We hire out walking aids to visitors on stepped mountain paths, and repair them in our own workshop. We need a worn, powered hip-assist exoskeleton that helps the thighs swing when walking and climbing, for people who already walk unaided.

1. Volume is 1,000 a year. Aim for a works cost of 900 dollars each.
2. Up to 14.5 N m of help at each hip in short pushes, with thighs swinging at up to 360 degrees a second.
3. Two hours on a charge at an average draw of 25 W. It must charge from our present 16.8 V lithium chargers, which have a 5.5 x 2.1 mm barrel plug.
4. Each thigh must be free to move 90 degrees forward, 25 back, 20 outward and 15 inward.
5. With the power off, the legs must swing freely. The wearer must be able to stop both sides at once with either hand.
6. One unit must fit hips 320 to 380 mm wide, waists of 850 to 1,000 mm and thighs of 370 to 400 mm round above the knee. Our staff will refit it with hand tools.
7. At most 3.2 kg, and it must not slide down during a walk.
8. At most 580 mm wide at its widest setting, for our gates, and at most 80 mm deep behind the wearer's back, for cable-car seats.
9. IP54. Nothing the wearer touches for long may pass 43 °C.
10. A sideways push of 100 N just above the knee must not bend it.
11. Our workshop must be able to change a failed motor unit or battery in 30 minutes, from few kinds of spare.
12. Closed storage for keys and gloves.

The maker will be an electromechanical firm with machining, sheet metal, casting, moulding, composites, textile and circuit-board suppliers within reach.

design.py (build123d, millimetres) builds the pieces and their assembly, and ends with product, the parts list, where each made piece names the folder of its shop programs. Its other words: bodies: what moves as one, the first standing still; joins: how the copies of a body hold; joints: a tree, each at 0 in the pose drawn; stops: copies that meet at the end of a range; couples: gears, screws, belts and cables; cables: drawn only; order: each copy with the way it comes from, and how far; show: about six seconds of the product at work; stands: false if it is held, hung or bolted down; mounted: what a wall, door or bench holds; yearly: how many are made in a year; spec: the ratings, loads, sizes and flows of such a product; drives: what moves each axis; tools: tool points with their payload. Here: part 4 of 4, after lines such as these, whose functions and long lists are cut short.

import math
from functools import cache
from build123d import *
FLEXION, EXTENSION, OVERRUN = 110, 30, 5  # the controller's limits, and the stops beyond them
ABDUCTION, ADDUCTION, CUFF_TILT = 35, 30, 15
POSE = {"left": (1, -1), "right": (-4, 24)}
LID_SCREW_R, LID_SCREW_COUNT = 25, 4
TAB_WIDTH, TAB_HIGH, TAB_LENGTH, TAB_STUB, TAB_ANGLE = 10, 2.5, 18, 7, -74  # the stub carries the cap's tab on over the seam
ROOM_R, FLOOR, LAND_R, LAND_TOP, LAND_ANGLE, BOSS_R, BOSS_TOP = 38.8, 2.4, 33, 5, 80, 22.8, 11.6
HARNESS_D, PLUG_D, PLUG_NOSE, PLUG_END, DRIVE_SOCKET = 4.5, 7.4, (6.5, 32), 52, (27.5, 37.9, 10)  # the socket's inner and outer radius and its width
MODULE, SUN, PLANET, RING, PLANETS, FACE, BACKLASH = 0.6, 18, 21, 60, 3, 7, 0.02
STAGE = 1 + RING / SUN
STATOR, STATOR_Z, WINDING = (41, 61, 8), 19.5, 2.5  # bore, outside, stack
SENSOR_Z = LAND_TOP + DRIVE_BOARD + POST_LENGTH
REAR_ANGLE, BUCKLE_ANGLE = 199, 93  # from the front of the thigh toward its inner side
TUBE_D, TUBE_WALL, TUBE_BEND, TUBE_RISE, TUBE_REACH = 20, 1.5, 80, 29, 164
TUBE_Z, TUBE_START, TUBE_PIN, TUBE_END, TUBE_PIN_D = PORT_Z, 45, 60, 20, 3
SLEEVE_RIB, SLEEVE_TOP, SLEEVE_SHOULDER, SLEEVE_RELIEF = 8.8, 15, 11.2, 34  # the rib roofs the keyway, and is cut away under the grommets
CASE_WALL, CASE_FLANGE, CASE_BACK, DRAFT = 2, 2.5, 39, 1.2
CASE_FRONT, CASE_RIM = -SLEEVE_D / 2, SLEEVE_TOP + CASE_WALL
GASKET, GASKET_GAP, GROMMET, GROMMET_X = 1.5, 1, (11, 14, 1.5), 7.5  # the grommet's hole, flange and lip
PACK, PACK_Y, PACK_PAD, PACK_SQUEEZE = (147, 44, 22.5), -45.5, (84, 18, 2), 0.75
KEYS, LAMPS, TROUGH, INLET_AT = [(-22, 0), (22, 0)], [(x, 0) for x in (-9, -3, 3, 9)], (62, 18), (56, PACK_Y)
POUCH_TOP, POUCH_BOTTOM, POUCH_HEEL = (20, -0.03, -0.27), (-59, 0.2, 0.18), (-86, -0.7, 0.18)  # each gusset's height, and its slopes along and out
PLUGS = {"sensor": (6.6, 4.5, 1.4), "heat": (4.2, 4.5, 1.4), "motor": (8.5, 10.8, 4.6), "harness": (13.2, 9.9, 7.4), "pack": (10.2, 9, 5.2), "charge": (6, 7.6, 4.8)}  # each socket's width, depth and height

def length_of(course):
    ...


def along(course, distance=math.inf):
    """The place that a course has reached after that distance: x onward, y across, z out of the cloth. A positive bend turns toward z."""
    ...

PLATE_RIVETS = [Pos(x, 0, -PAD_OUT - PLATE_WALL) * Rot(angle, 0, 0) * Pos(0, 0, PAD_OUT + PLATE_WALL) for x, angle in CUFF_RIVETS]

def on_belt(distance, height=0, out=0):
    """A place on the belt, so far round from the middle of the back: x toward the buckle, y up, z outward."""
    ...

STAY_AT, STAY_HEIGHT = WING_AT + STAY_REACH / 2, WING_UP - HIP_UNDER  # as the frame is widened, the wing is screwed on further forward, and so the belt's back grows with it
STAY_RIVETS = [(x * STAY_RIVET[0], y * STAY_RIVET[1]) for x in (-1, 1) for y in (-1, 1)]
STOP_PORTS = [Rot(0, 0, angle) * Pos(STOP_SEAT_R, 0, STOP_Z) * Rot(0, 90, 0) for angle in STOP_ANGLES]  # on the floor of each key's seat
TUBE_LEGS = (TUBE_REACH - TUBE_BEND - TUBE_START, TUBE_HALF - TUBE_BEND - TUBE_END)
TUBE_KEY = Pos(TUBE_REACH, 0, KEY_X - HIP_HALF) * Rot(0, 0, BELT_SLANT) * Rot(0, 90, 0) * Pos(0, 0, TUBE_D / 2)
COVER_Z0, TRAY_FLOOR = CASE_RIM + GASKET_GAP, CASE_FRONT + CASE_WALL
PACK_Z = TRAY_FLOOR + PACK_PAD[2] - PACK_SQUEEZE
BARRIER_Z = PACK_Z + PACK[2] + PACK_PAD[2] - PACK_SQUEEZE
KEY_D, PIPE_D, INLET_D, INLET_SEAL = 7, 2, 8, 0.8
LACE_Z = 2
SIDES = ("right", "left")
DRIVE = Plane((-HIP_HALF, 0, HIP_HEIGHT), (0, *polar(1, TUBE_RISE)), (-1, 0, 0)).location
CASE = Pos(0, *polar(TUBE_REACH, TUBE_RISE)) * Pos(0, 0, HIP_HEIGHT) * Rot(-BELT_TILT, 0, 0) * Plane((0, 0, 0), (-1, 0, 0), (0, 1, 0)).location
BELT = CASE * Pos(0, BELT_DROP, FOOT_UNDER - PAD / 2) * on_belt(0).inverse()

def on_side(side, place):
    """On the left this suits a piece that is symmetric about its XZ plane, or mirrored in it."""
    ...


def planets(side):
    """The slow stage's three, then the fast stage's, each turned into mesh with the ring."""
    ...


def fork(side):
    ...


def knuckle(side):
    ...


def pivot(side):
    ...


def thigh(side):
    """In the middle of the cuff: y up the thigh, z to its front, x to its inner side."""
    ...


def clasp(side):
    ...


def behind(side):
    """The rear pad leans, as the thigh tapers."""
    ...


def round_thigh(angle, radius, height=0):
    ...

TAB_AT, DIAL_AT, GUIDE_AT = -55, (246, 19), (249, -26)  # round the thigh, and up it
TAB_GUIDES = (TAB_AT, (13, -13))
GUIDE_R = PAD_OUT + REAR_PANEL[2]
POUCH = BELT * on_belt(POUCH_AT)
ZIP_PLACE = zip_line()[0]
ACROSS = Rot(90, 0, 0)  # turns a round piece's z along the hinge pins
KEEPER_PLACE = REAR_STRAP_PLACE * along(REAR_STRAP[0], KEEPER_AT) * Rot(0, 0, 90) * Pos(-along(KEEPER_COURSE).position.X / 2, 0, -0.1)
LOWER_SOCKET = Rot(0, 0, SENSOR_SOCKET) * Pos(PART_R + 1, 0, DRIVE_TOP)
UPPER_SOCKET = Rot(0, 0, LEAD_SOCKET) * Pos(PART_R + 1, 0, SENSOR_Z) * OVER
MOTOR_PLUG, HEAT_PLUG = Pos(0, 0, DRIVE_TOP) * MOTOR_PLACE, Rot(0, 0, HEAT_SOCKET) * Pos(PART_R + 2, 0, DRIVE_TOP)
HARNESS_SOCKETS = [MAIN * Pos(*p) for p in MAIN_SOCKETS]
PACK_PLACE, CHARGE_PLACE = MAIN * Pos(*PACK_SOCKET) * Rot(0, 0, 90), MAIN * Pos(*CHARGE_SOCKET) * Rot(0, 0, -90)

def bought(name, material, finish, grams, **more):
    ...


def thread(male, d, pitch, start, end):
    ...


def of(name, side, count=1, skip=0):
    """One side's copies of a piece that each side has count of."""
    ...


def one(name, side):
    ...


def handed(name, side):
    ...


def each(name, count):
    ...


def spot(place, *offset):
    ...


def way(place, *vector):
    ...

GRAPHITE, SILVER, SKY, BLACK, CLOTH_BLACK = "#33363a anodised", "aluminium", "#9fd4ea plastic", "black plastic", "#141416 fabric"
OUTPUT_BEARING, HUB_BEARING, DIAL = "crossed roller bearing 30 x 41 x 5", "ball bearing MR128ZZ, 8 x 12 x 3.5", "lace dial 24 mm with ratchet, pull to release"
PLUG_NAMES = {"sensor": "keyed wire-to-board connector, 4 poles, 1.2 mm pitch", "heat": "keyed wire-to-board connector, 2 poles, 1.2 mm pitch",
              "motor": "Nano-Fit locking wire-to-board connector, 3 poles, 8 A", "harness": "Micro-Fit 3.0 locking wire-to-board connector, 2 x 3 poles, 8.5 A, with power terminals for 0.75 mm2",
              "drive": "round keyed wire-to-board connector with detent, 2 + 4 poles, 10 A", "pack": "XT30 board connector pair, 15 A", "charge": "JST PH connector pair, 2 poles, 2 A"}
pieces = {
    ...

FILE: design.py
    "Rear pad binding": bought("corded binding tape 6 mm, polyester, by the metre", "fabric", CLOTH_BLACK, 3.3),
    "Belt binding": bought("corded binding tape 6 mm, polyester, by the metre", "fabric", CLOTH_BLACK, 11),
    "Cuff buckle socket": bought("side-release buckle 25 mm, acetal, black", "pom", BLACK, 3.2),
    "Cuff buckle plug": bought("side-release buckle 25 mm, acetal, black", "pom", BLACK, 2.8),
    "Waist buckle socket": bought("side-release buckle 38 mm, acetal, black", "pom", BLACK, 6.4),
    "Waist buckle plug": bought("side-release buckle 38 mm, acetal, black", "pom", BLACK, 5.6),
    "Lace dial base": bought(DIAL, "PA6", BLACK, 2),
    "Lace dial knob": bought(DIAL, "PA6", "#2a2c2f plastic", 3.5),
    "Lace guide": bought("sew-on lace guide, nylon", "PA6", BLACK, 0.6),
    "Bracket screw": {"bought": "ISO4762 M3x8", "finish": "blackened steel"},
    "Guard screw": {"bought": "ISO10642 M3x8", "finish": "blackened steel"},
    "Hip cover screw": {"bought": "ISO7380 M4x10", "finish": "blackened steel"},
    "Wing clinch nut": {"bought": "CLINCH M4"},
    "Wing screw": {"bought": "ISO7380 M4x6", "finish": "blackened steel"},
    "Belt rivet": bought("hollow cap rivet 5 x 7, caps 10, blackened brass", "brass", "blackened steel", 0.7, set=True),
    "Cuff rivet": bought("hollow cap rivet 5 x 9, caps 10, blackened brass", "brass", "blackened steel", 0.75, set=True),
    "Tube pin": bought("coiled spring pin 3 x 5, ISO 8750", "spring steel", "blackened steel", 0.17),
    "Tube key": {"bought": "ISO4762 M2.5x4"},
    "Harness grommet": bought("slit sealing grommet for an 11 mm hole and a 4.5 mm cable, 2 mm panel", "rubber EPDM", "black rubber", 0.6),
    "Clamp screw": {"bought": "ISO4762 M5x16", "finish": "blackened steel"},
    "Tray standoff": bought("male-female hexagon standoff M3 x 25 + 6, 5.5 across flats, brass", "brass", "brass", 5.6,
                            threads=[thread(True, 3, 0.5, (0, 0, -0.75), (0, 0, -6)), thread(False, 3, 0.5, (0, 0, BARRIER_Z - TRAY_FLOOR), (0, 0, BARRIER_Z - TRAY_FLOOR - 6))]),
    "Board spacer": bought("aluminium round spacer M3 x 3, plain, outside 6", "aluminium", "aluminium", 0.16),
    "Battery pack": bought("lithium-ion pack, four high-current 21700 cells in series, 14.4 V 5 Ah 72 Wh, 10 A, with protection board, balancer and thermistor", "lithium-ion cells", "#2f6fb5 plastic", 295),
    "Cover screw": {"bought": "TAPPING 2.2x8"},
    "Main board screw": {"bought": "ISO7380 M3x12"},
    "Lumbar spacer": bought("aluminium round spacer M3 x 5, plain, outside 6", "aluminium", "aluminium", 0.27),
    "Lumbar screw": {"bought": "ISO7380 M3x10", "finish": "blackened steel"},
    "Main switch": bought("latching push switch 8 x 8 with cap, two poles, sealed, 30 V 0.1 A", "PA6", "#c0281e plastic", 1),
    "Mode key": bought("momentary push switch 8 x 8 with cap, two poles, sealed, 30 V 0.1 A", "PA6", "#55585c plastic", 1),
    "Light pipe": bought("panel light pipe 2 x 10", "PC", "clear", 0.05),
    "Key boot": bought("self-adhesive sealing boot for a 7 mm push button, silicone", "silicone", "#55585c rubber", 0.2),
    "Charging inlet": {"bought": "JACK 5.5x2.1"},
    "Inlet cap": bought("dust cap with strap and sealing ring for a 5.5 mm barrel socket, silicone", "silicone", "black rubber", 0.4),
    "Inlet nut": bought("panel nut M8x1, 13 across flats, 4 thick, brass", "brass", "nickel", 3.46, threads=[thread(False, INLET_D, 1, (0, 0, 0), (0, 0, 4))]),
    **{f"{name} {part}": bought(PLUG_NAMES[kind], "PA6", finish, grams) for name, kind, finish, grams in
       (("Encoder", "sensor", "white plastic", 0.05), ("Thermistor", "heat", "white plastic", 0.03), ("Motor", "motor", BLACK, 0.5), ("Drive", "drive", BLACK, 1.2),
        ("Harness", "harness", BLACK, 1.3), ("Pack", "pack", "yellow plastic", 1), ("Charge", "charge", "white plastic", 0.2)) for part in ("socket", "plug")},
    "Zip": bought("coil zip no. 3, closed end, 150 mm", "PA6", SKY, 3),
    "Suspender hook": bought("strap hook 25 mm, acetal, black", "pom", BLACK, 1.3),
    "Suspender slider": bought("three-bar slider 25 mm, acetal, black", "pom", BLACK, 1.9),
}

HIP_AXIS = [-1, 0, 0]  # a positive turn lifts the thigh
RATED, PEAK, SPEED = 6, 14.5, 360  # the motor's 0.35 and 0.85 N m through both stages, 18.8 to 1, at 91 %
WAIST_STRAPS = ["Waist strap-1", "Adjusting strap-1"]
bodies, joins, joints, stops, couples = {"frame": []}, [], [], [], []

for side in SIDES:
    flexion, abduction = POSE[side]
    on_axis, gears, cages = spot(on_side(side, DRIVE)), of("Planet", side, 2 * PLANETS), of("Needle cage", side, PLANETS) + of("Needle cage", side, PLANETS, 2 * PLANETS)
    pins = of("Slow planet pin", side, PLANETS) + of("Fast planet pin", side, PLANETS)
    races, journals = ([one(f"{name} bearing {ring} ring", side) for name in ("Rotor", "Hub")] for ring in ("outer", "inner"))
    guides, waist = [one("Lace guide", side), *of("Lace guide", side, 2, 2)], WAIST_STRAPS[SIDES.index(side)]
    my = lambda *names: [one(name, side) for name in names]

    # Needle cages roll round their pins, and the first carrier floats on its teeth
    bodies[f"{side} arm"] = [*my("Output arm", "Output carrier", "Output bearing inner ring", "Ring magnet", "Arm dowel"), races[0], *pins[:PLANETS], *cages[:PLANETS], *of("Arm screw", side, 6), *of("Hinge bush", side, 2)]
    bodies[f"{side} first carrier"] = [*my("First carrier", "Second sun"), *pins[PLANETS:], *cages[PLANETS:]]
    bodies[f"{side} rotor"] = [*my("Rotor shaft", "Rotor hub", "Hub screw", "Rotor ring", "Encoder magnet"), *journals]
    bodies[f"{side} strut"] = [handed("strut", side), *my("Knuckle", "Hinge pin", "Hinge clip", "Pivot block", "Pivot pin"), *of("Strut screw", side, 2), *of("Strut dowel", side, 2), *of("Block screw", side, 2)]
    bodies[f"{side} cuff"] = [*my("Cuff plate", "Front pad", "Front pad binding", "Lace tab", "Front strap", "Cuff buckle socket", "Cuff buckle plug", "Rear pad", "Rear pad binding",
                                  "Rear panel", "Lace dial base", "Lace dial knob", "Cuff liner", "Strap keeper"), handed("rear strap", side), *guides, *of("Cuff rivet", side, 4)]

    hinge, tilt = on_side(side, fork(side)), on_side(side, pivot(side))
    joints += [
        {"name": f"{side} hip", "type": "hinge", "on": "frame", "moves": f"{side} arm", "at": on_axis, "axis": HIP_AXIS, "range": [-EXTENSION - flexion, FLEXION - flexion]},
        {"name": f"{side} first carrier", "type": "hinge", "on": "frame", "moves": f"{side} first carrier", "at": on_axis, "axis": HIP_AXIS},
        {"name": f"{side} rotor", "type": "hinge", "on": "frame", "moves": f"{side} rotor", "at": on_axis, "axis": HIP_AXIS},
        {"name": f"{side} abduction", "type": "hinge", "on": f"{side} arm", "moves": f"{side} strut", "at": spot(hinge), "axis": way(hinge, 0, -1, 0), "range": [-ADDUCTION - abduction, ABDUCTION - abduction], "holds_by": "load",
         **({"after": {"left abduction": 30}} if side == "right" else {})},
        {"name": f"{side} cuff tilt", "type": "hinge", "on": f"{side} strut", "moves": f"{side} cuff", "at": spot(tilt), "axis": way(tilt, 0, 1, 0), "range": [-CUFF_TILT, CUFF_TILT], "holds_by": "load"},
    ]
    stops += [{"joint": f"{side} abduction", "at": end - abduction, "between": my("Knuckle", "Output arm")} for end in (-ADDUCTION, ABDUCTION)]
    stops += [{"joint": f"{side} cuff tilt", "at": end, "between": my("Cuff plate", "Pivot block")} for end in (-CUFF_TILT, CUFF_TILT)]
    for k, (gear, place) in enumerate(zip(gears, planets(side))):
        name, carrier, drive = f"{side} planet {k + 1}", *((f"{side} arm", f"{side} hip") if k < PLANETS else (f"{side} first carrier",) * 2)
        bodies[name] = [gear]
        joints.append({"name": name, "type": "hinge", "on": carrier, "moves": name, "at": spot(place), "axis": HIP_AXIS})
        couples.append({"follows": name, "drive": drive, "ratio": -RING / PLANET, "between": [gear, one("Ring gear", side)], "planet": True})
        if k % PLANETS == PLANETS - 1:
            follower, sun = (f"{side} first carrier", "Second sun") if k < PLANETS else (f"{side} rotor", "Rotor shaft")
            couples.append({"follows": follower, "drive": drive, "ratio": STAGE, "between": [one(sun, side), gear], "planet": True})

    joins += [[*my(a, b), how] for a, b, how in (
        ("Light ring", "Cap", "glue"), ("Lid", "Light ring", "glue"), ("Cap tab", "Cap", "glue"), ("Housing tab", "Drive housing", "glue"), ("Output seal", "Drive housing", "press"), ("Harness seal", "Drive housing", "press"),
        ("Gear cover", "Ring gear", "glue"), ("Stator", "Ring gear", "glue"), ("Gap pad", "Drive housing", "glue"), ("Ring gear dowel", "Drive housing", "press"), ("Hip cushion", "Hip cover", "glue"),
        ("Drive socket", "Drive board", "solder"), ("Motor socket", "Drive board", "solder"), ("Thermistor socket", "Drive board", "solder"), ("Ring magnet", "Output arm", "glue"), ("Arm dowel", "Output carrier", "press"), ("Second sun", "First carrier", "press"),
        ("Rotor hub", "Rotor shaft", "press"), ("Rotor ring", "Rotor hub", "glue"), ("Encoder magnet", "Rotor hub", "glue"), ("Pivot pin", "Pivot block", "press"),
        ("Front pad", "Cuff plate", "glue"), ("Front pad binding", "Front pad", "sew"), ("Lace tab", "Front pad", "sew"), ("Front strap", "Front pad", "sew"), ("Front strap", "Cuff buckle socket", "sew"),
        ("Rear panel", "Rear pad", "sew"), ("Rear pad binding", "Rear pad", "sew"), ("Lace dial base", "Rear panel", "sew"),
        ("Cuff liner", "Front pad", "sew"), ("Strap keeper", "Rear panel", "sew"))]
    joins += [[handed("rear strap", side), other, "sew"] for other in my("Rear panel", "Cuff buckle plug")]
    joins += [[switch, one("Drive board", side), "solder"] for switch in of("Stop switch", side, 2)] + [[key, one("Drive housing", side), "press"] for key in of("Stop key", side, 2)]
    joins += [[dowel, handed("strut", side), "press"] for dowel in of("Strut dowel", side, 2)] + [[insert, one("Light ring", side), "press"] for insert in of("Lid insert", side, LID_SCREW_COUNT)]
    joins += [[r, one(plate, side), "stake"] for name, plate in (("Cuff rivet", "Cuff plate"), ("Belt rivet", "Belt stay")) for r in of(name, side, 4)]
    joins += [[clinch, one("Hip cover", side), "press"] for clinch in of("Wing clinch nut", side, 2)] + [[one("Belt backing", side), "Belt-1", "sew"]]
    joins += [[p, one("Output carrier" if k < PLANETS else "First carrier", side), "press"] for k, p in enumerate(pins)]
    joins += [[race, one(seat, side), "glue"] for race, seat in zip(races, ("Output carrier", "Gear cover"))] + [[dowel, one("Drive housing", side), "press"] for dowel in of("Bracket dowel", side, 2)]
    joins += [[bush, one("Output arm", side), "press"] for bush in of("Hinge bush", side, 2)]
    joins += [[s, one(board, side), "solder"] for s, board in zip(of("Encoder socket", side, 2), ("Drive board", "Encoder board"))]
    joins += [[guide, one(base, side), "sew"] for guide, base in zip(guides, ("Rear panel", "Lace tab", "Lace tab"))]
    joins += [[handed("waist tube", side), handed("hip bracket", side), "glue"], *[[one("Tube pin", side), handed(name, side), "press"] for name in ("hip bracket", "waist tube")], [handed("waist tube", side), "Sleeve-1", "clamp"],
              [one("Harness socket", side), "Main board-1", "solder"], [handed("pouch face", side), "Belt-1", "sew"], [*my("Zip", "Pouch top"), "sew"], [waist, "Belt-1", "sew"], [one("Tip tab", side), waist, "sew"],
              [one("Suspender slider", side), handed("suspender", side), "sew"]]
    joins += [[panel, other, "sew"] for panel in my("Pouch top", "Pouch bottom", "Pouch heel") for other in (handed("pouch face", side), "Belt-1")]
    for loop, hook in zip(of("Hook loop", side, 2), of("Suspender hook", side, 2)):
        joins += [[loop, "Belt-1", "sew"], [hook, loop, "sew"], [hook, handed("suspender", side), "sew"]]

joins += [[part, "Main board-1", "solder"] for part in ("Main switch-1", "Mode key-1", "Pack socket-1", "Charge socket-1")] + [[pipe, "Rear cover-1", "glue"] for pipe in each("Light pipe", len(LAMPS))]
joins += [[part, "Rear cover-1", "glue"] for part in (*each("Key boot", 2), "Inlet nut-1")]  # sealant locks the nut against the plug's twisting
joins += [[part, "Rear tray-1", "glue"] for part in ("Sleeve-1", *each("Tray standoff", 4))]  # sealant on the foot and under the standoffs shuts their holes
joins += [["Inlet cap-1", "Charging inlet-1", "press"], ["Pack pad-1", "Rear tray-1", "glue"], ["Pack pad-2", "Barrier-1", "glue"], ["Gasket-1", "Rear tray-1", "glue"], ["Belt binding-1", "Belt-1", "sew"], ["Lumbar pad-1", "Lumbar plate-1", "glue"],
          ["Waist strap-1", "Waist buckle socket-1", "sew"], ["Adjusting strap-1", "Waist buckle plug-1", "sew"]]


# ---- Order of assembly. Gears, cages, seal lip and the two clamp screws are greased; each other screw into metal gets a medium thread locker, which also seals its hole.
# Glue is retaining compound in round metal seats, epoxy on tubes and tab, and adhesive film under pads, lid and light ring.
def put(names, start=None, travel=50):
    step = {"put": [names] if isinstance(names, str) else names}
    return {**step, "from": start, "travel": travel} if start else step


def group(name, *steps):
    return {"group": name, "steps": list(steps)}


def sewn(names, how="threaded"):
    return {**put(names), "in_place": how}


def plugged(name, place, lift, stroke=8):
    """A plug that comes down in front of its socket, and is pushed in."""
    return {"put": [name], "path": [[stroke * v for v in way(place, 0, 1, 0)], [lift * v for v in way(place, 0, 0, 1)]]}


def drive_steps(side):
    place, my = on_side(side, DRIVE), lambda *names: [one(name, side) for name in names]
    out, inward, rearward, hinge = way(place, 0, 0, 1), way(place, 0, 0, -1), way(place, 1, 0, 0), on_side(side, fork(side))
    gears, sockets, plugs = of("Planet", side, 2 * PLANETS), *(of(name, side, 2) for name in ("Encoder socket", "Encoder plug"))
    bushes = [{"put": [bush], "path": [[6 * v for v in way(hinge, 0, -turn * (1 if side == "right" else -1), 0)], [20 * v for v in way(hinge, 1, 0, 0)]]} for bush, turn in zip(of("Hinge bush", side, 2), (1, -1))]
    return [
        put(my("Drive housing")), put(of("Bracket dowel", side, 2), inward, 15), put(my("Ring gear dowel"), out, 25), put(my("Output seal"), inward, 15), put(my("Harness seal"), rearward, 15),
        group(f"{side} output", put(my("Output carrier")), put(of("Slow planet pin", side, PLANETS), out, 20), put(my("Arm dowel"), inward, 20), put(my("Rotor bearing outer ring", "Rotor bearing inner ring"), out, 20), put(my("Output bearing outer ring", "Output bearing inner ring"), inward, 15)),
        put(f"@{side} output", out),
        put(my("Ring gear"), out), put(of("Ring gear screw", side, 6), inward, 25),
        put(my("Gap pad"), out),
        group(f"{side} drive board", put(my("Drive board")), put([sockets[0], plugs[0]], out, 10), put([*my("Drive socket", "Motor socket", "Thermistor socket"), *of("Stop switch", side, 2)], out, 15)),
        put(f"@{side} drive board", out), put(of("Standoff", side, 3), out),
        put(of("Needle cage", side, PLANETS), out), put(gears[:PLANETS], out),
        group(f"{side} first stage", put(my("First carrier")), put(my("Second sun"), inward, 15), put(of("Fast planet pin", side, PLANETS), out, 15)), put(f"@{side} first stage", out),
        put(of("Needle cage", side, PLANETS, 2 * PLANETS), out), put(gears[PLANETS:], out), put(my("Thrust washer"), out),
        # The motor's leads are plugged in while the stator waits beside the housing.
        *[plugged(one(name, side), place * socket_place, 30) for name, socket_place in (("Motor plug", MOTOR_PLUG), ("Thermistor plug", HEAT_PLUG))], put(my("Stator", "Winding"), out),
        # The hub is pressed on at the bench, with the sun's face on the anvil, so that no ball takes the force.
        group(f"{side} gear cover", put(my("Gear cover")), put(my("Hub bearing outer ring", "Hub bearing inner ring"), inward, 15)), group(f"{side} hub", put(my("Rotor hub")), put(my("Rotor ring"), inward, 20)),
        group(f"{side} rotor", put(my("Rotor shaft")), put(f"@{side} gear cover", out, 15), put(f"@{side} hub", out, 25), put(my("Hub screw"), out, 25), put(my("Encoder magnet"), out, 10)), put(f"@{side} rotor", out),
        group(f"{side} encoder board", put(my("Encoder board")), put([sockets[1], plugs[1]], inward, 10)), put(f"@{side} encoder board", out, 20), put(of("Encoder board screw", side, 3), out, 15),
        put(my("Cap O-ring"), out),
        # Lid and tabs go on once the cap is tight, so that they lie square.
        put(my("Cap"), out), group(f"{side} lid", put(my("Light ring")), put(of("Lid insert", side, LID_SCREW_COUNT), out, 10), put(my("Lid"), out, 10), put(of("Lid screw", side, LID_SCREW_COUNT), out, 10)), put(f"@{side} lid", out, 10),
        put(my("Cap tab", "Housing tab"), way(on_side(side, DRIVE * Rot(0, 0, TAB_ANGLE)), 1, 0, 0), 10),
        *[put(key, way(place * port, 0, 0, 1), 10) for key, port in zip(of("Stop key", side, 2), STOP_PORTS)],
        # The harness hangs out of its bracket and is plugged in; the bracket then passes over the plug and drops on its dowels.
        put(my("Drive plug"), rearward, 15),
        group(f"{side} bracket", put(handed("hip bracket", side)), put(handed("waist tube", side), rearward, 40), put(my("Tube pin"), inward, 15), put(my("Tube key"), way(on_side(side, DRIVE * TUBE_KEY), 0, 0, 1), 10)),
        {"put": [f"@{side} bracket"], "path": [[3.7 * v for v in inward], [14 * v for v in rearward], [30 * v for v in inward]]}, put(of("Bracket screw", side, 2) + of("Guard screw", side, 2), inward, 25),
        # The arm goes on last, since its shank lies over the bracket's ring.
        group(f"{side} arm", put(my("Output arm")), put(my("Ring magnet"), out, 20), *bushes), put(f"@{side} arm", inward, 30), put(of("Arm screw", side, 6), inward, 30),
    ]


def leg_steps(side):
    my = lambda *names: [one(name, side) for name in names]
    head, foot = on_side(side, knuckle(side)), on_side(side, pivot(side))
    radial = lambda frame, angle: way(on_side(side, frame(side) * Rot(0, angle, 0)), 0, 0, 1)
    return [
        group(f"{side} rear pad", put(my("Rear pad")), sewn(my("Rear pad binding"), "wound"), put(my("Rear panel"), radial(behind, REAR_ANGLE), 60),
              put(my("Lace dial base", "Lace dial knob"), radial(behind, DIAL_AT[0]), 20), put(my("Lace guide"), radial(behind, GUIDE_AT[0]), 20)),
        group(f"{side} front pad", put(my("Front pad")), sewn(my("Front pad binding"), "wound"), sewn(my("Cuff liner")), put(my("Lace tab"), radial(thigh, TAB_AT), 20), put(of("Lace guide", side, 2, 2), radial(thigh, TAB_AT), 20),
              put(my("Cuff plate"), radial(thigh, 0), 25), *[put(r, way(on_side(side, pivot(side) * place), 0, 0, 1), 15) for r, place in zip(of("Cuff rivet", side, 4), PLATE_RIVETS)]),
        put(handed("strut", side)), put(of("Strut dowel", side, 2), way(head, 0, 0, -1), 15),
        put(my("Knuckle"), way(head, 0, 0, -1), 25), put(of("Strut screw", side, 2), way(head, 0, 0, -1), 20),
        put(my("Pivot block"), way(foot, 0, 0, -1), 25), put(of("Block screw", side, 2), way(foot, 0, 0, -1), 20), put(f"@{side} front pad", way(foot, 0, 0, -1), 40), put(my("Pivot pin"), way(foot, 0, 1, 0), 45),
        put(my("Cuff buckle socket", "Cuff buckle plug"), radial(clasp, BUCKLE_ANGLE), 20), sewn(my("Front strap")),
        put(f"@{side} rear pad", radial(behind, REAR_ANGLE), 40), sewn(handed("rear strap", side)), put(my("Strap keeper"), way(on_side(side, clasp(side) * KEEPER_PLACE), 0, 0, 1), 15),
    ]


BACKWARD, FORWARD = way(CASE, 0, 0, 1), way(CASE, 0, 0, -1)
order = [put("Sleeve-1")]
for side in SIDES:
    order += [group(f"{side} drive", *drive_steps(side)), put(f"@{side} drive", way(on_side(side, DRIVE), 0, 0, 1), 95)]
order += [
    put(each("Clamp screw", 2), way(CASE, 0, 1, 0), 25),
    group("tray", put("Rear tray-1"), put(each("Harness grommet", 2), BACKWARD, 10), put("Pack pad-1", BACKWARD), put("Gasket-1", BACKWARD, 20)), put("@tray", BACKWARD), put(each("Tray standoff", 4), BACKWARD),
    put("Battery pack-1", BACKWARD), group("barrier", put("Barrier-1"), put("Pack pad-2", FORWARD, 10)), put("@barrier", BACKWARD, 20), put(each("Board spacer", 4), BACKWARD, 15),
    group("controller", put("Main board-1"), put(["Main switch-1", "Mode key-1", "Harness socket-1", "Harness socket-2", "Pack socket-1", "Charge socket-1"], BACKWARD, 10)),
    put("@controller", BACKWARD, 20), put(each("Main board screw", 4), BACKWARD, 20),
    # All four sockets lie open on the board; the charge lead is long enough for the cover to lie beside the tray.
    *[plugged(name, place, 20, 10) for name, place in zip(("Harness plug-1", "Harness plug-2", "Charge plug-1", "Pack plug-1"), (*HARNESS_SOCKETS, CHARGE_PLACE, PACK_PLACE))],
    group("inlet", put("Charging inlet-1"), sewn("Inlet cap-1")),
    group("cover", put("Rear cover-1"), put(each("Light pipe", len(LAMPS)), BACKWARD, 20), put(each("Key boot", 2), BACKWARD, 15), put("@inlet", BACKWARD, 20), put("Inlet nut-1", FORWARD, 20)),
    put("@cover", BACKWARD, 30), put(each("Cover screw", 6), BACKWARD, 25),
    *[group(f"{side} hip cover", put(one("Hip cover", side)), put(of("Wing clinch nut", side, 2), way(on_side(side, DRIVE), 0, 0, 1), 10), put(one("Hip cushion", side), way(on_side(side, DRIVE), 0, 0, -1), 10)) for side in SIDES],
    group("belt", put("Belt-1"), sewn("Belt binding-1", "wound"), *[step for side in SIDES for out, inward in [[way(on_side(side, DRIVE), 0, 0, z) for z in (1, -1)]] for step in (
        put(one("Belt backing", side), inward, 15), put(one("Belt stay", side), out, 15),
        *[put(r, way(on_side(side, BELT * on_belt(STAY_AT + x)), 0, 0, 1), 15) for r, (x, _) in zip(of("Belt rivet", side, 4), STAY_RIVETS)],
        put(f"@{side} hip cover", out, 20), put(of("Wing screw", side, 2), inward, 15),
        put(handed("pouch face", side), way(on_side(side, POUCH), 0, 0, 1), 90),
        *[put(one(f"Pouch {name}", side), way(on_side(side, POUCH), 0, wall[0], 0), 30) for name, wall in (("top", POUCH_TOP), ("bottom", POUCH_BOTTOM))], sewn(one("Pouch heel", side)),
        put(one("Zip", side), way(on_side(side, POUCH * ZIP_PLACE), 0, 0, 1), 20))]),
    put("@belt", way(CASE, 0, 0.5, -1), 40), *[put(of("Hip cover screw", side, 3), way(on_side(side, DRIVE), 0, 0, -1), 15) for side in SIDES],
    put(each("Lumbar spacer", 4), FORWARD, 20), put("Lumbar plate-1", FORWARD, 30), put(each("Lumbar screw", 4), FORWARD, 25), put("Lumbar pad-1", FORWARD, 30),
    put(["Waist buckle socket-1", "Waist buckle plug-1"], FORWARD, 20), sewn(WAIST_STRAPS), sewn(each("Tip tab", 2)),
    put(each("Suspender hook", 4), [0, 0, 1], 30), sewn(each("Hook loop", 4)), put(each("Suspender slider", 2), FORWARD, 30),
]
for side in SIDES:
    head = on_side(side, knuckle(side) * ACROSS)
    order += [sewn(handed("suspender", side)), group(f"{side} leg", *leg_steps(side)), put(f"@{side} leg", way(on_side(side, fork(side)), 1, 0, 0), 30),
              put(one("Hinge pin", side), way(head, 0, 0, 1), 40), put(one("Hinge clip", side), way(head, 1, 0, 0), 12)]

# ---- Electrics
# Pack rail, 14.4 V, 10 A: battery pack, two leads, XT30, 10 A fuse and pass transistor on the main board. The main switch works the transistor's gate.
#   Braking current flows back through the transistor into the pack.
# Charging, 16.8 V, 1.7 A from a lithium charger: inlet, charge lead, an electronic fuse that limits at 2 A and opens above 17.5 V or on wrong polarity, diode, pack
#   (its own board protects and balances it, and reads the thermistor).
# Each drive, 14.4 V, 7 A at most, behind a 7 A fuse of its own; the controller shares the pack's 10 A between the two. One harness, with two cores of 0.75 mm2 and four of 0.14
#   (CAN, RUN and SAFE), goes from its locking socket on the main board through grommet, sleeve, waist tube and bracket to its plug in the drive.
# Stop: RUN, 3.3 V, is all that keeps the two power stages awake. Each drive sends SAFE back, from its own 3.3 V through its two normally closed stop switches.
#   A stop key, a parted harness, a blown fuse or the main switch clears the main board's flip-flop, and so takes RUN from both drives in hardware;
#   only a new press of the mode key sets it again. A sleeping stage, or one whose processor is in reset, leaves the motor's leads open.
# Logic, 3.3 V, 0.1 A: a regulator on the main board and on each drive board. Main board: processor, pelvis inertial unit, mode key, four lamps, CAN.
# Motor, 8 A peak: the drive board's three-phase stage with current sensing, three leads and a plug. It has no brake, so that the leg swings freely without power.
# Heat: the winding's thermistor, by a two-core lead, and the processor's own sensor; the drive lowers its torque to keep the drum under 43 C.
# Rotor encoder and ring lamps, which show the wearer charge and stop: encoder board, 3.3 V and two signals by a four-core lead.
# Hip angle: two Hall sensors under the drive board, a quarter turn apart over the ring magnet.
def cable(d, finish, rows, body="frame"):
    return {"d": d, "finish": finish, "through": [[body, spot(place, *point), way(place, *heading)] for place, point, heading in rows]}


def harness(side):
    """It lies in three loose turns in its tube, which pay out 39 mm when the frame is widened."""
    sign, tube = (1, -1)[SIDES.index(side)], [TUBE_LEGS[0], (TUBE_BEND, -90), TUBE_LEGS[1]]
    start, coil, pitch = on_side(side, DRIVE * Pos(TUBE_START, 0, TUBE_Z)), 5.8, 44
    rows = [(start, (PLUG_END - TUBE_START, 0, 0), (1, 0, 0)), (start, (24, 0, 0), (1, 0, 0))]
    rows += [(start * along(tube, 48 + pitch * k / 4) * Rot(90 * k, 0, 0), (0, coil, 0), (pitch, 0, 2 * math.pi * coil)) for k in range(13)]
    rows += [(start * along(tube, length_of(tube) - back), (0, 0, 0), (1, 0, 0)) for back in (48, 1)]
    rows += [(CASE, (sign * x, y, z), (sign * u, v, w)) for (x, y, z), (u, v, w) in
             (((GROMMET_X, 0, SLEEVE_TOP), (0, 0, 1)), ((GROMMET_X, 0, CASE_RIM), (0, 0, 1)), ((21, 1, 33.5), (1, 0.1, 0)), ((32, 1.5, 31), (1, -0.1, -0.3)))]
    return cable(HARNESS_D, "black rubber", [*rows, (HARNESS_SOCKETS[1 - SIDES.index(side)], (0, PLUGS["harness"][1] / 2 + 2, PLUGS["harness"][2] / 2), (0, -1, 0))])


def drive_leads(side):
    """The motor's leads lie round a quarter of the drive, under the stator."""
    place, reach = on_side(side, DRIVE), PLUGS["sensor"][1] / 2 + 2
    lying = lambda radius, angle, z, rise=0.1: (place * Rot(0, 0, angle), (radius, 0, z), (0, 1, rise))
    coil_end = lambda angle: (place * Rot(0, 0, angle), (27, 0, STATOR_Z - WINDING), (-0.5, 0.7, 0.6))
    phases = [cable(1.4, colour, [(place * MOTOR_PLUG, (2.5 * k, PLUGS["motor"][1] / 2 + 2, PLUGS["motor"][2] / 2), (0, 1, 0)), lying(30.2 + 1.5 * k, 200, 12, 0.3), lying(30.2 + 1.5 * k, 230, 15.3, 0), coil_end(270 + 15 * k)])
              for k, colour in zip((-1, 0, 1), ("yellow plastic", "blue plastic", "red plastic"))]
    heat = cable(1, "black plastic", [(place * HEAT_PLUG, (0, reach, 0.7), (0, 1, 0)), lying(ROOM_R - 1, 232, 9), lying(33, 275, 14), coil_end(300)])
    climb = [(place * Rot(0, 0, a), (ROOM_R - 1, 0, z), (0, 0.15, 1)) for a, z in ((-12, 16), (-9, 26))]  # dabs of silicone hold it to the wall, clear of the rotor
    climb += [lying(ROOM_R - 1, a, SENSOR_Z - 2, 0.05) for a in (8, 30)]
    return [*phases, heat, cable(1.2, "white plastic", [(place * LOWER_SOCKET, (0, reach, 0.7), (0, 1, 0)), *climb, (place * UPPER_SOCKET, (0, reach, 0.7), (0, -1, 0))])]


def laces(side):
    """The lace runs from the dial to and fro between the guides, and draws the two pads together."""
    dial, rear = (on_side(side, behind(side) * round_thigh(angle, GUIDE_R + LACE_Z, height)) for angle, height in (DIAL_AT, GUIDE_AT))
    upper, lower = (on_side(side, thigh(side) * round_thigh(TAB_GUIDES[0], GUIDE_R + LACE_Z, height)) for height in TAB_GUIDES[1])
    up = 1 if side == "right" else -1
    spans = [(dial, (8.4, 3.2), upper, (0, 4.9)), (upper, (0, -4.9), rear, (0, 4.9)), (rear, (0, -4.9), lower, (0, -4.9)), (lower, (0, 4.9), dial, (7, -5.7))]
    ends = [[(place * Pos(x, up * y)).position for place, (x, y) in (row[:2], row[2:])] for row in spans]
    bulge = Vector(way(on_side(side, thigh(side) * Rot(0, -82, 0)), 0, 0, 1)) * 0.3
    return [cable(0.8, "black plastic", [(Location(), a, (b - a).normalized() + bulge), (Location(), b, (b - a).normalized() - bulge)], f"{side} cuff") for a, b in ends]


cables = [c for side in SIDES for c in (harness(side), *drive_leads(side), *laces(side))]
cables += [cable(2.3, colour, [(CASE, (-60, PACK_Y + 6 + 3 * sign, PACK_Z + PACK[2]), (-0.8, 0, 0.6)), (CASE, (-70 + 2 * sign, PACK_Y + 3 * sign, 20), (0, -1, 0.5)),
                               (PACK_PLACE, (2.5 * sign, PLUGS["pack"][1] / 2 + 2, PLUGS["pack"][2] / 2), (0, -1, 0))]) for colour, sign in (("red plastic", -1), ("black plastic", 1))]
cables += [cable(2.4, "black plastic", [(CHARGE_PLACE, (0, PLUGS["charge"][1] / 2 + 2, PLUGS["charge"][2] / 2), (0, 1, 0)), (CASE, (74, -45, 25), (0, 1, 0)), (CASE, (74, -10, 26), (0, 1, 0)), (CASE, (65, -1, 27), (-1, 0, 0)),
                                        (CASE, (INLET_AT[0], -10, 28), (0, -1, 0)), (CASE, (INLET_AT[0], INLET_AT[1] + 3.25, CASE_BACK + INLET_SEAL - 10.5), (0, -1, 0))])]


def stance(right, left, seconds, **more):
    move = {"right hip": right - POSE["right"][0], "left hip": left - POSE["left"][0], **{f"{side} abduction": 2 - POSE[side][1] for side in SIDES}}
    return {"move": {**move, **{f"{side} cuff tilt": more.get(side[0], 0) for side in SIDES}}, "seconds": seconds}


product = {
    "name": "Hip-assist walking exoskeleton",
    "yearly": 1000,
    "pieces": pieces,
    "bodies": bodies,
    "joins": joins,
    "joints": joints,
    "stops": stops,
    "couples": couples,
    "drives": [{"joint": f"{side} hip", "by": [one("Stator", side), one("Rotor ring", side)], "rated": RATED, "peak": PEAK, "speed": SPEED, "brake": False} for side in SIDES],
    "tools": [{"on": one("Cuff plate", side), "at": spot(on_side(side, pivot(side))), "payload_kg": 3.5} for side in SIDES],
    "cables": cables,
    "order": order,
    "show": [stance(0, 0, 0.6), {"light": True, "seconds": 0.3}, stance(30, -15, 0.6, r=5), stance(-15, 30, 0.7, l=5), stance(30, -15, 0.7, r=5), stance(-15, 30, 0.7, l=5),
             stance(75, -10, 1, r=10), stance(-10, 75, 1.1, l=10), stance(0, 0, 0.7)],
    "stands": False,
    "mounted": ["Lumbar pad-1"],  # it is worn: the belt draws this pad against the back, and belt and suspenders carry the weight
    "spec": {
        "grams": 2500,
        "volts": 14.4, "watts": 25, "run_hours": 2, "ip": 54,
        "loads": [{"joint": f"{side} hip", "newton_metres": PEAK} for side in SIDES],
    },
}
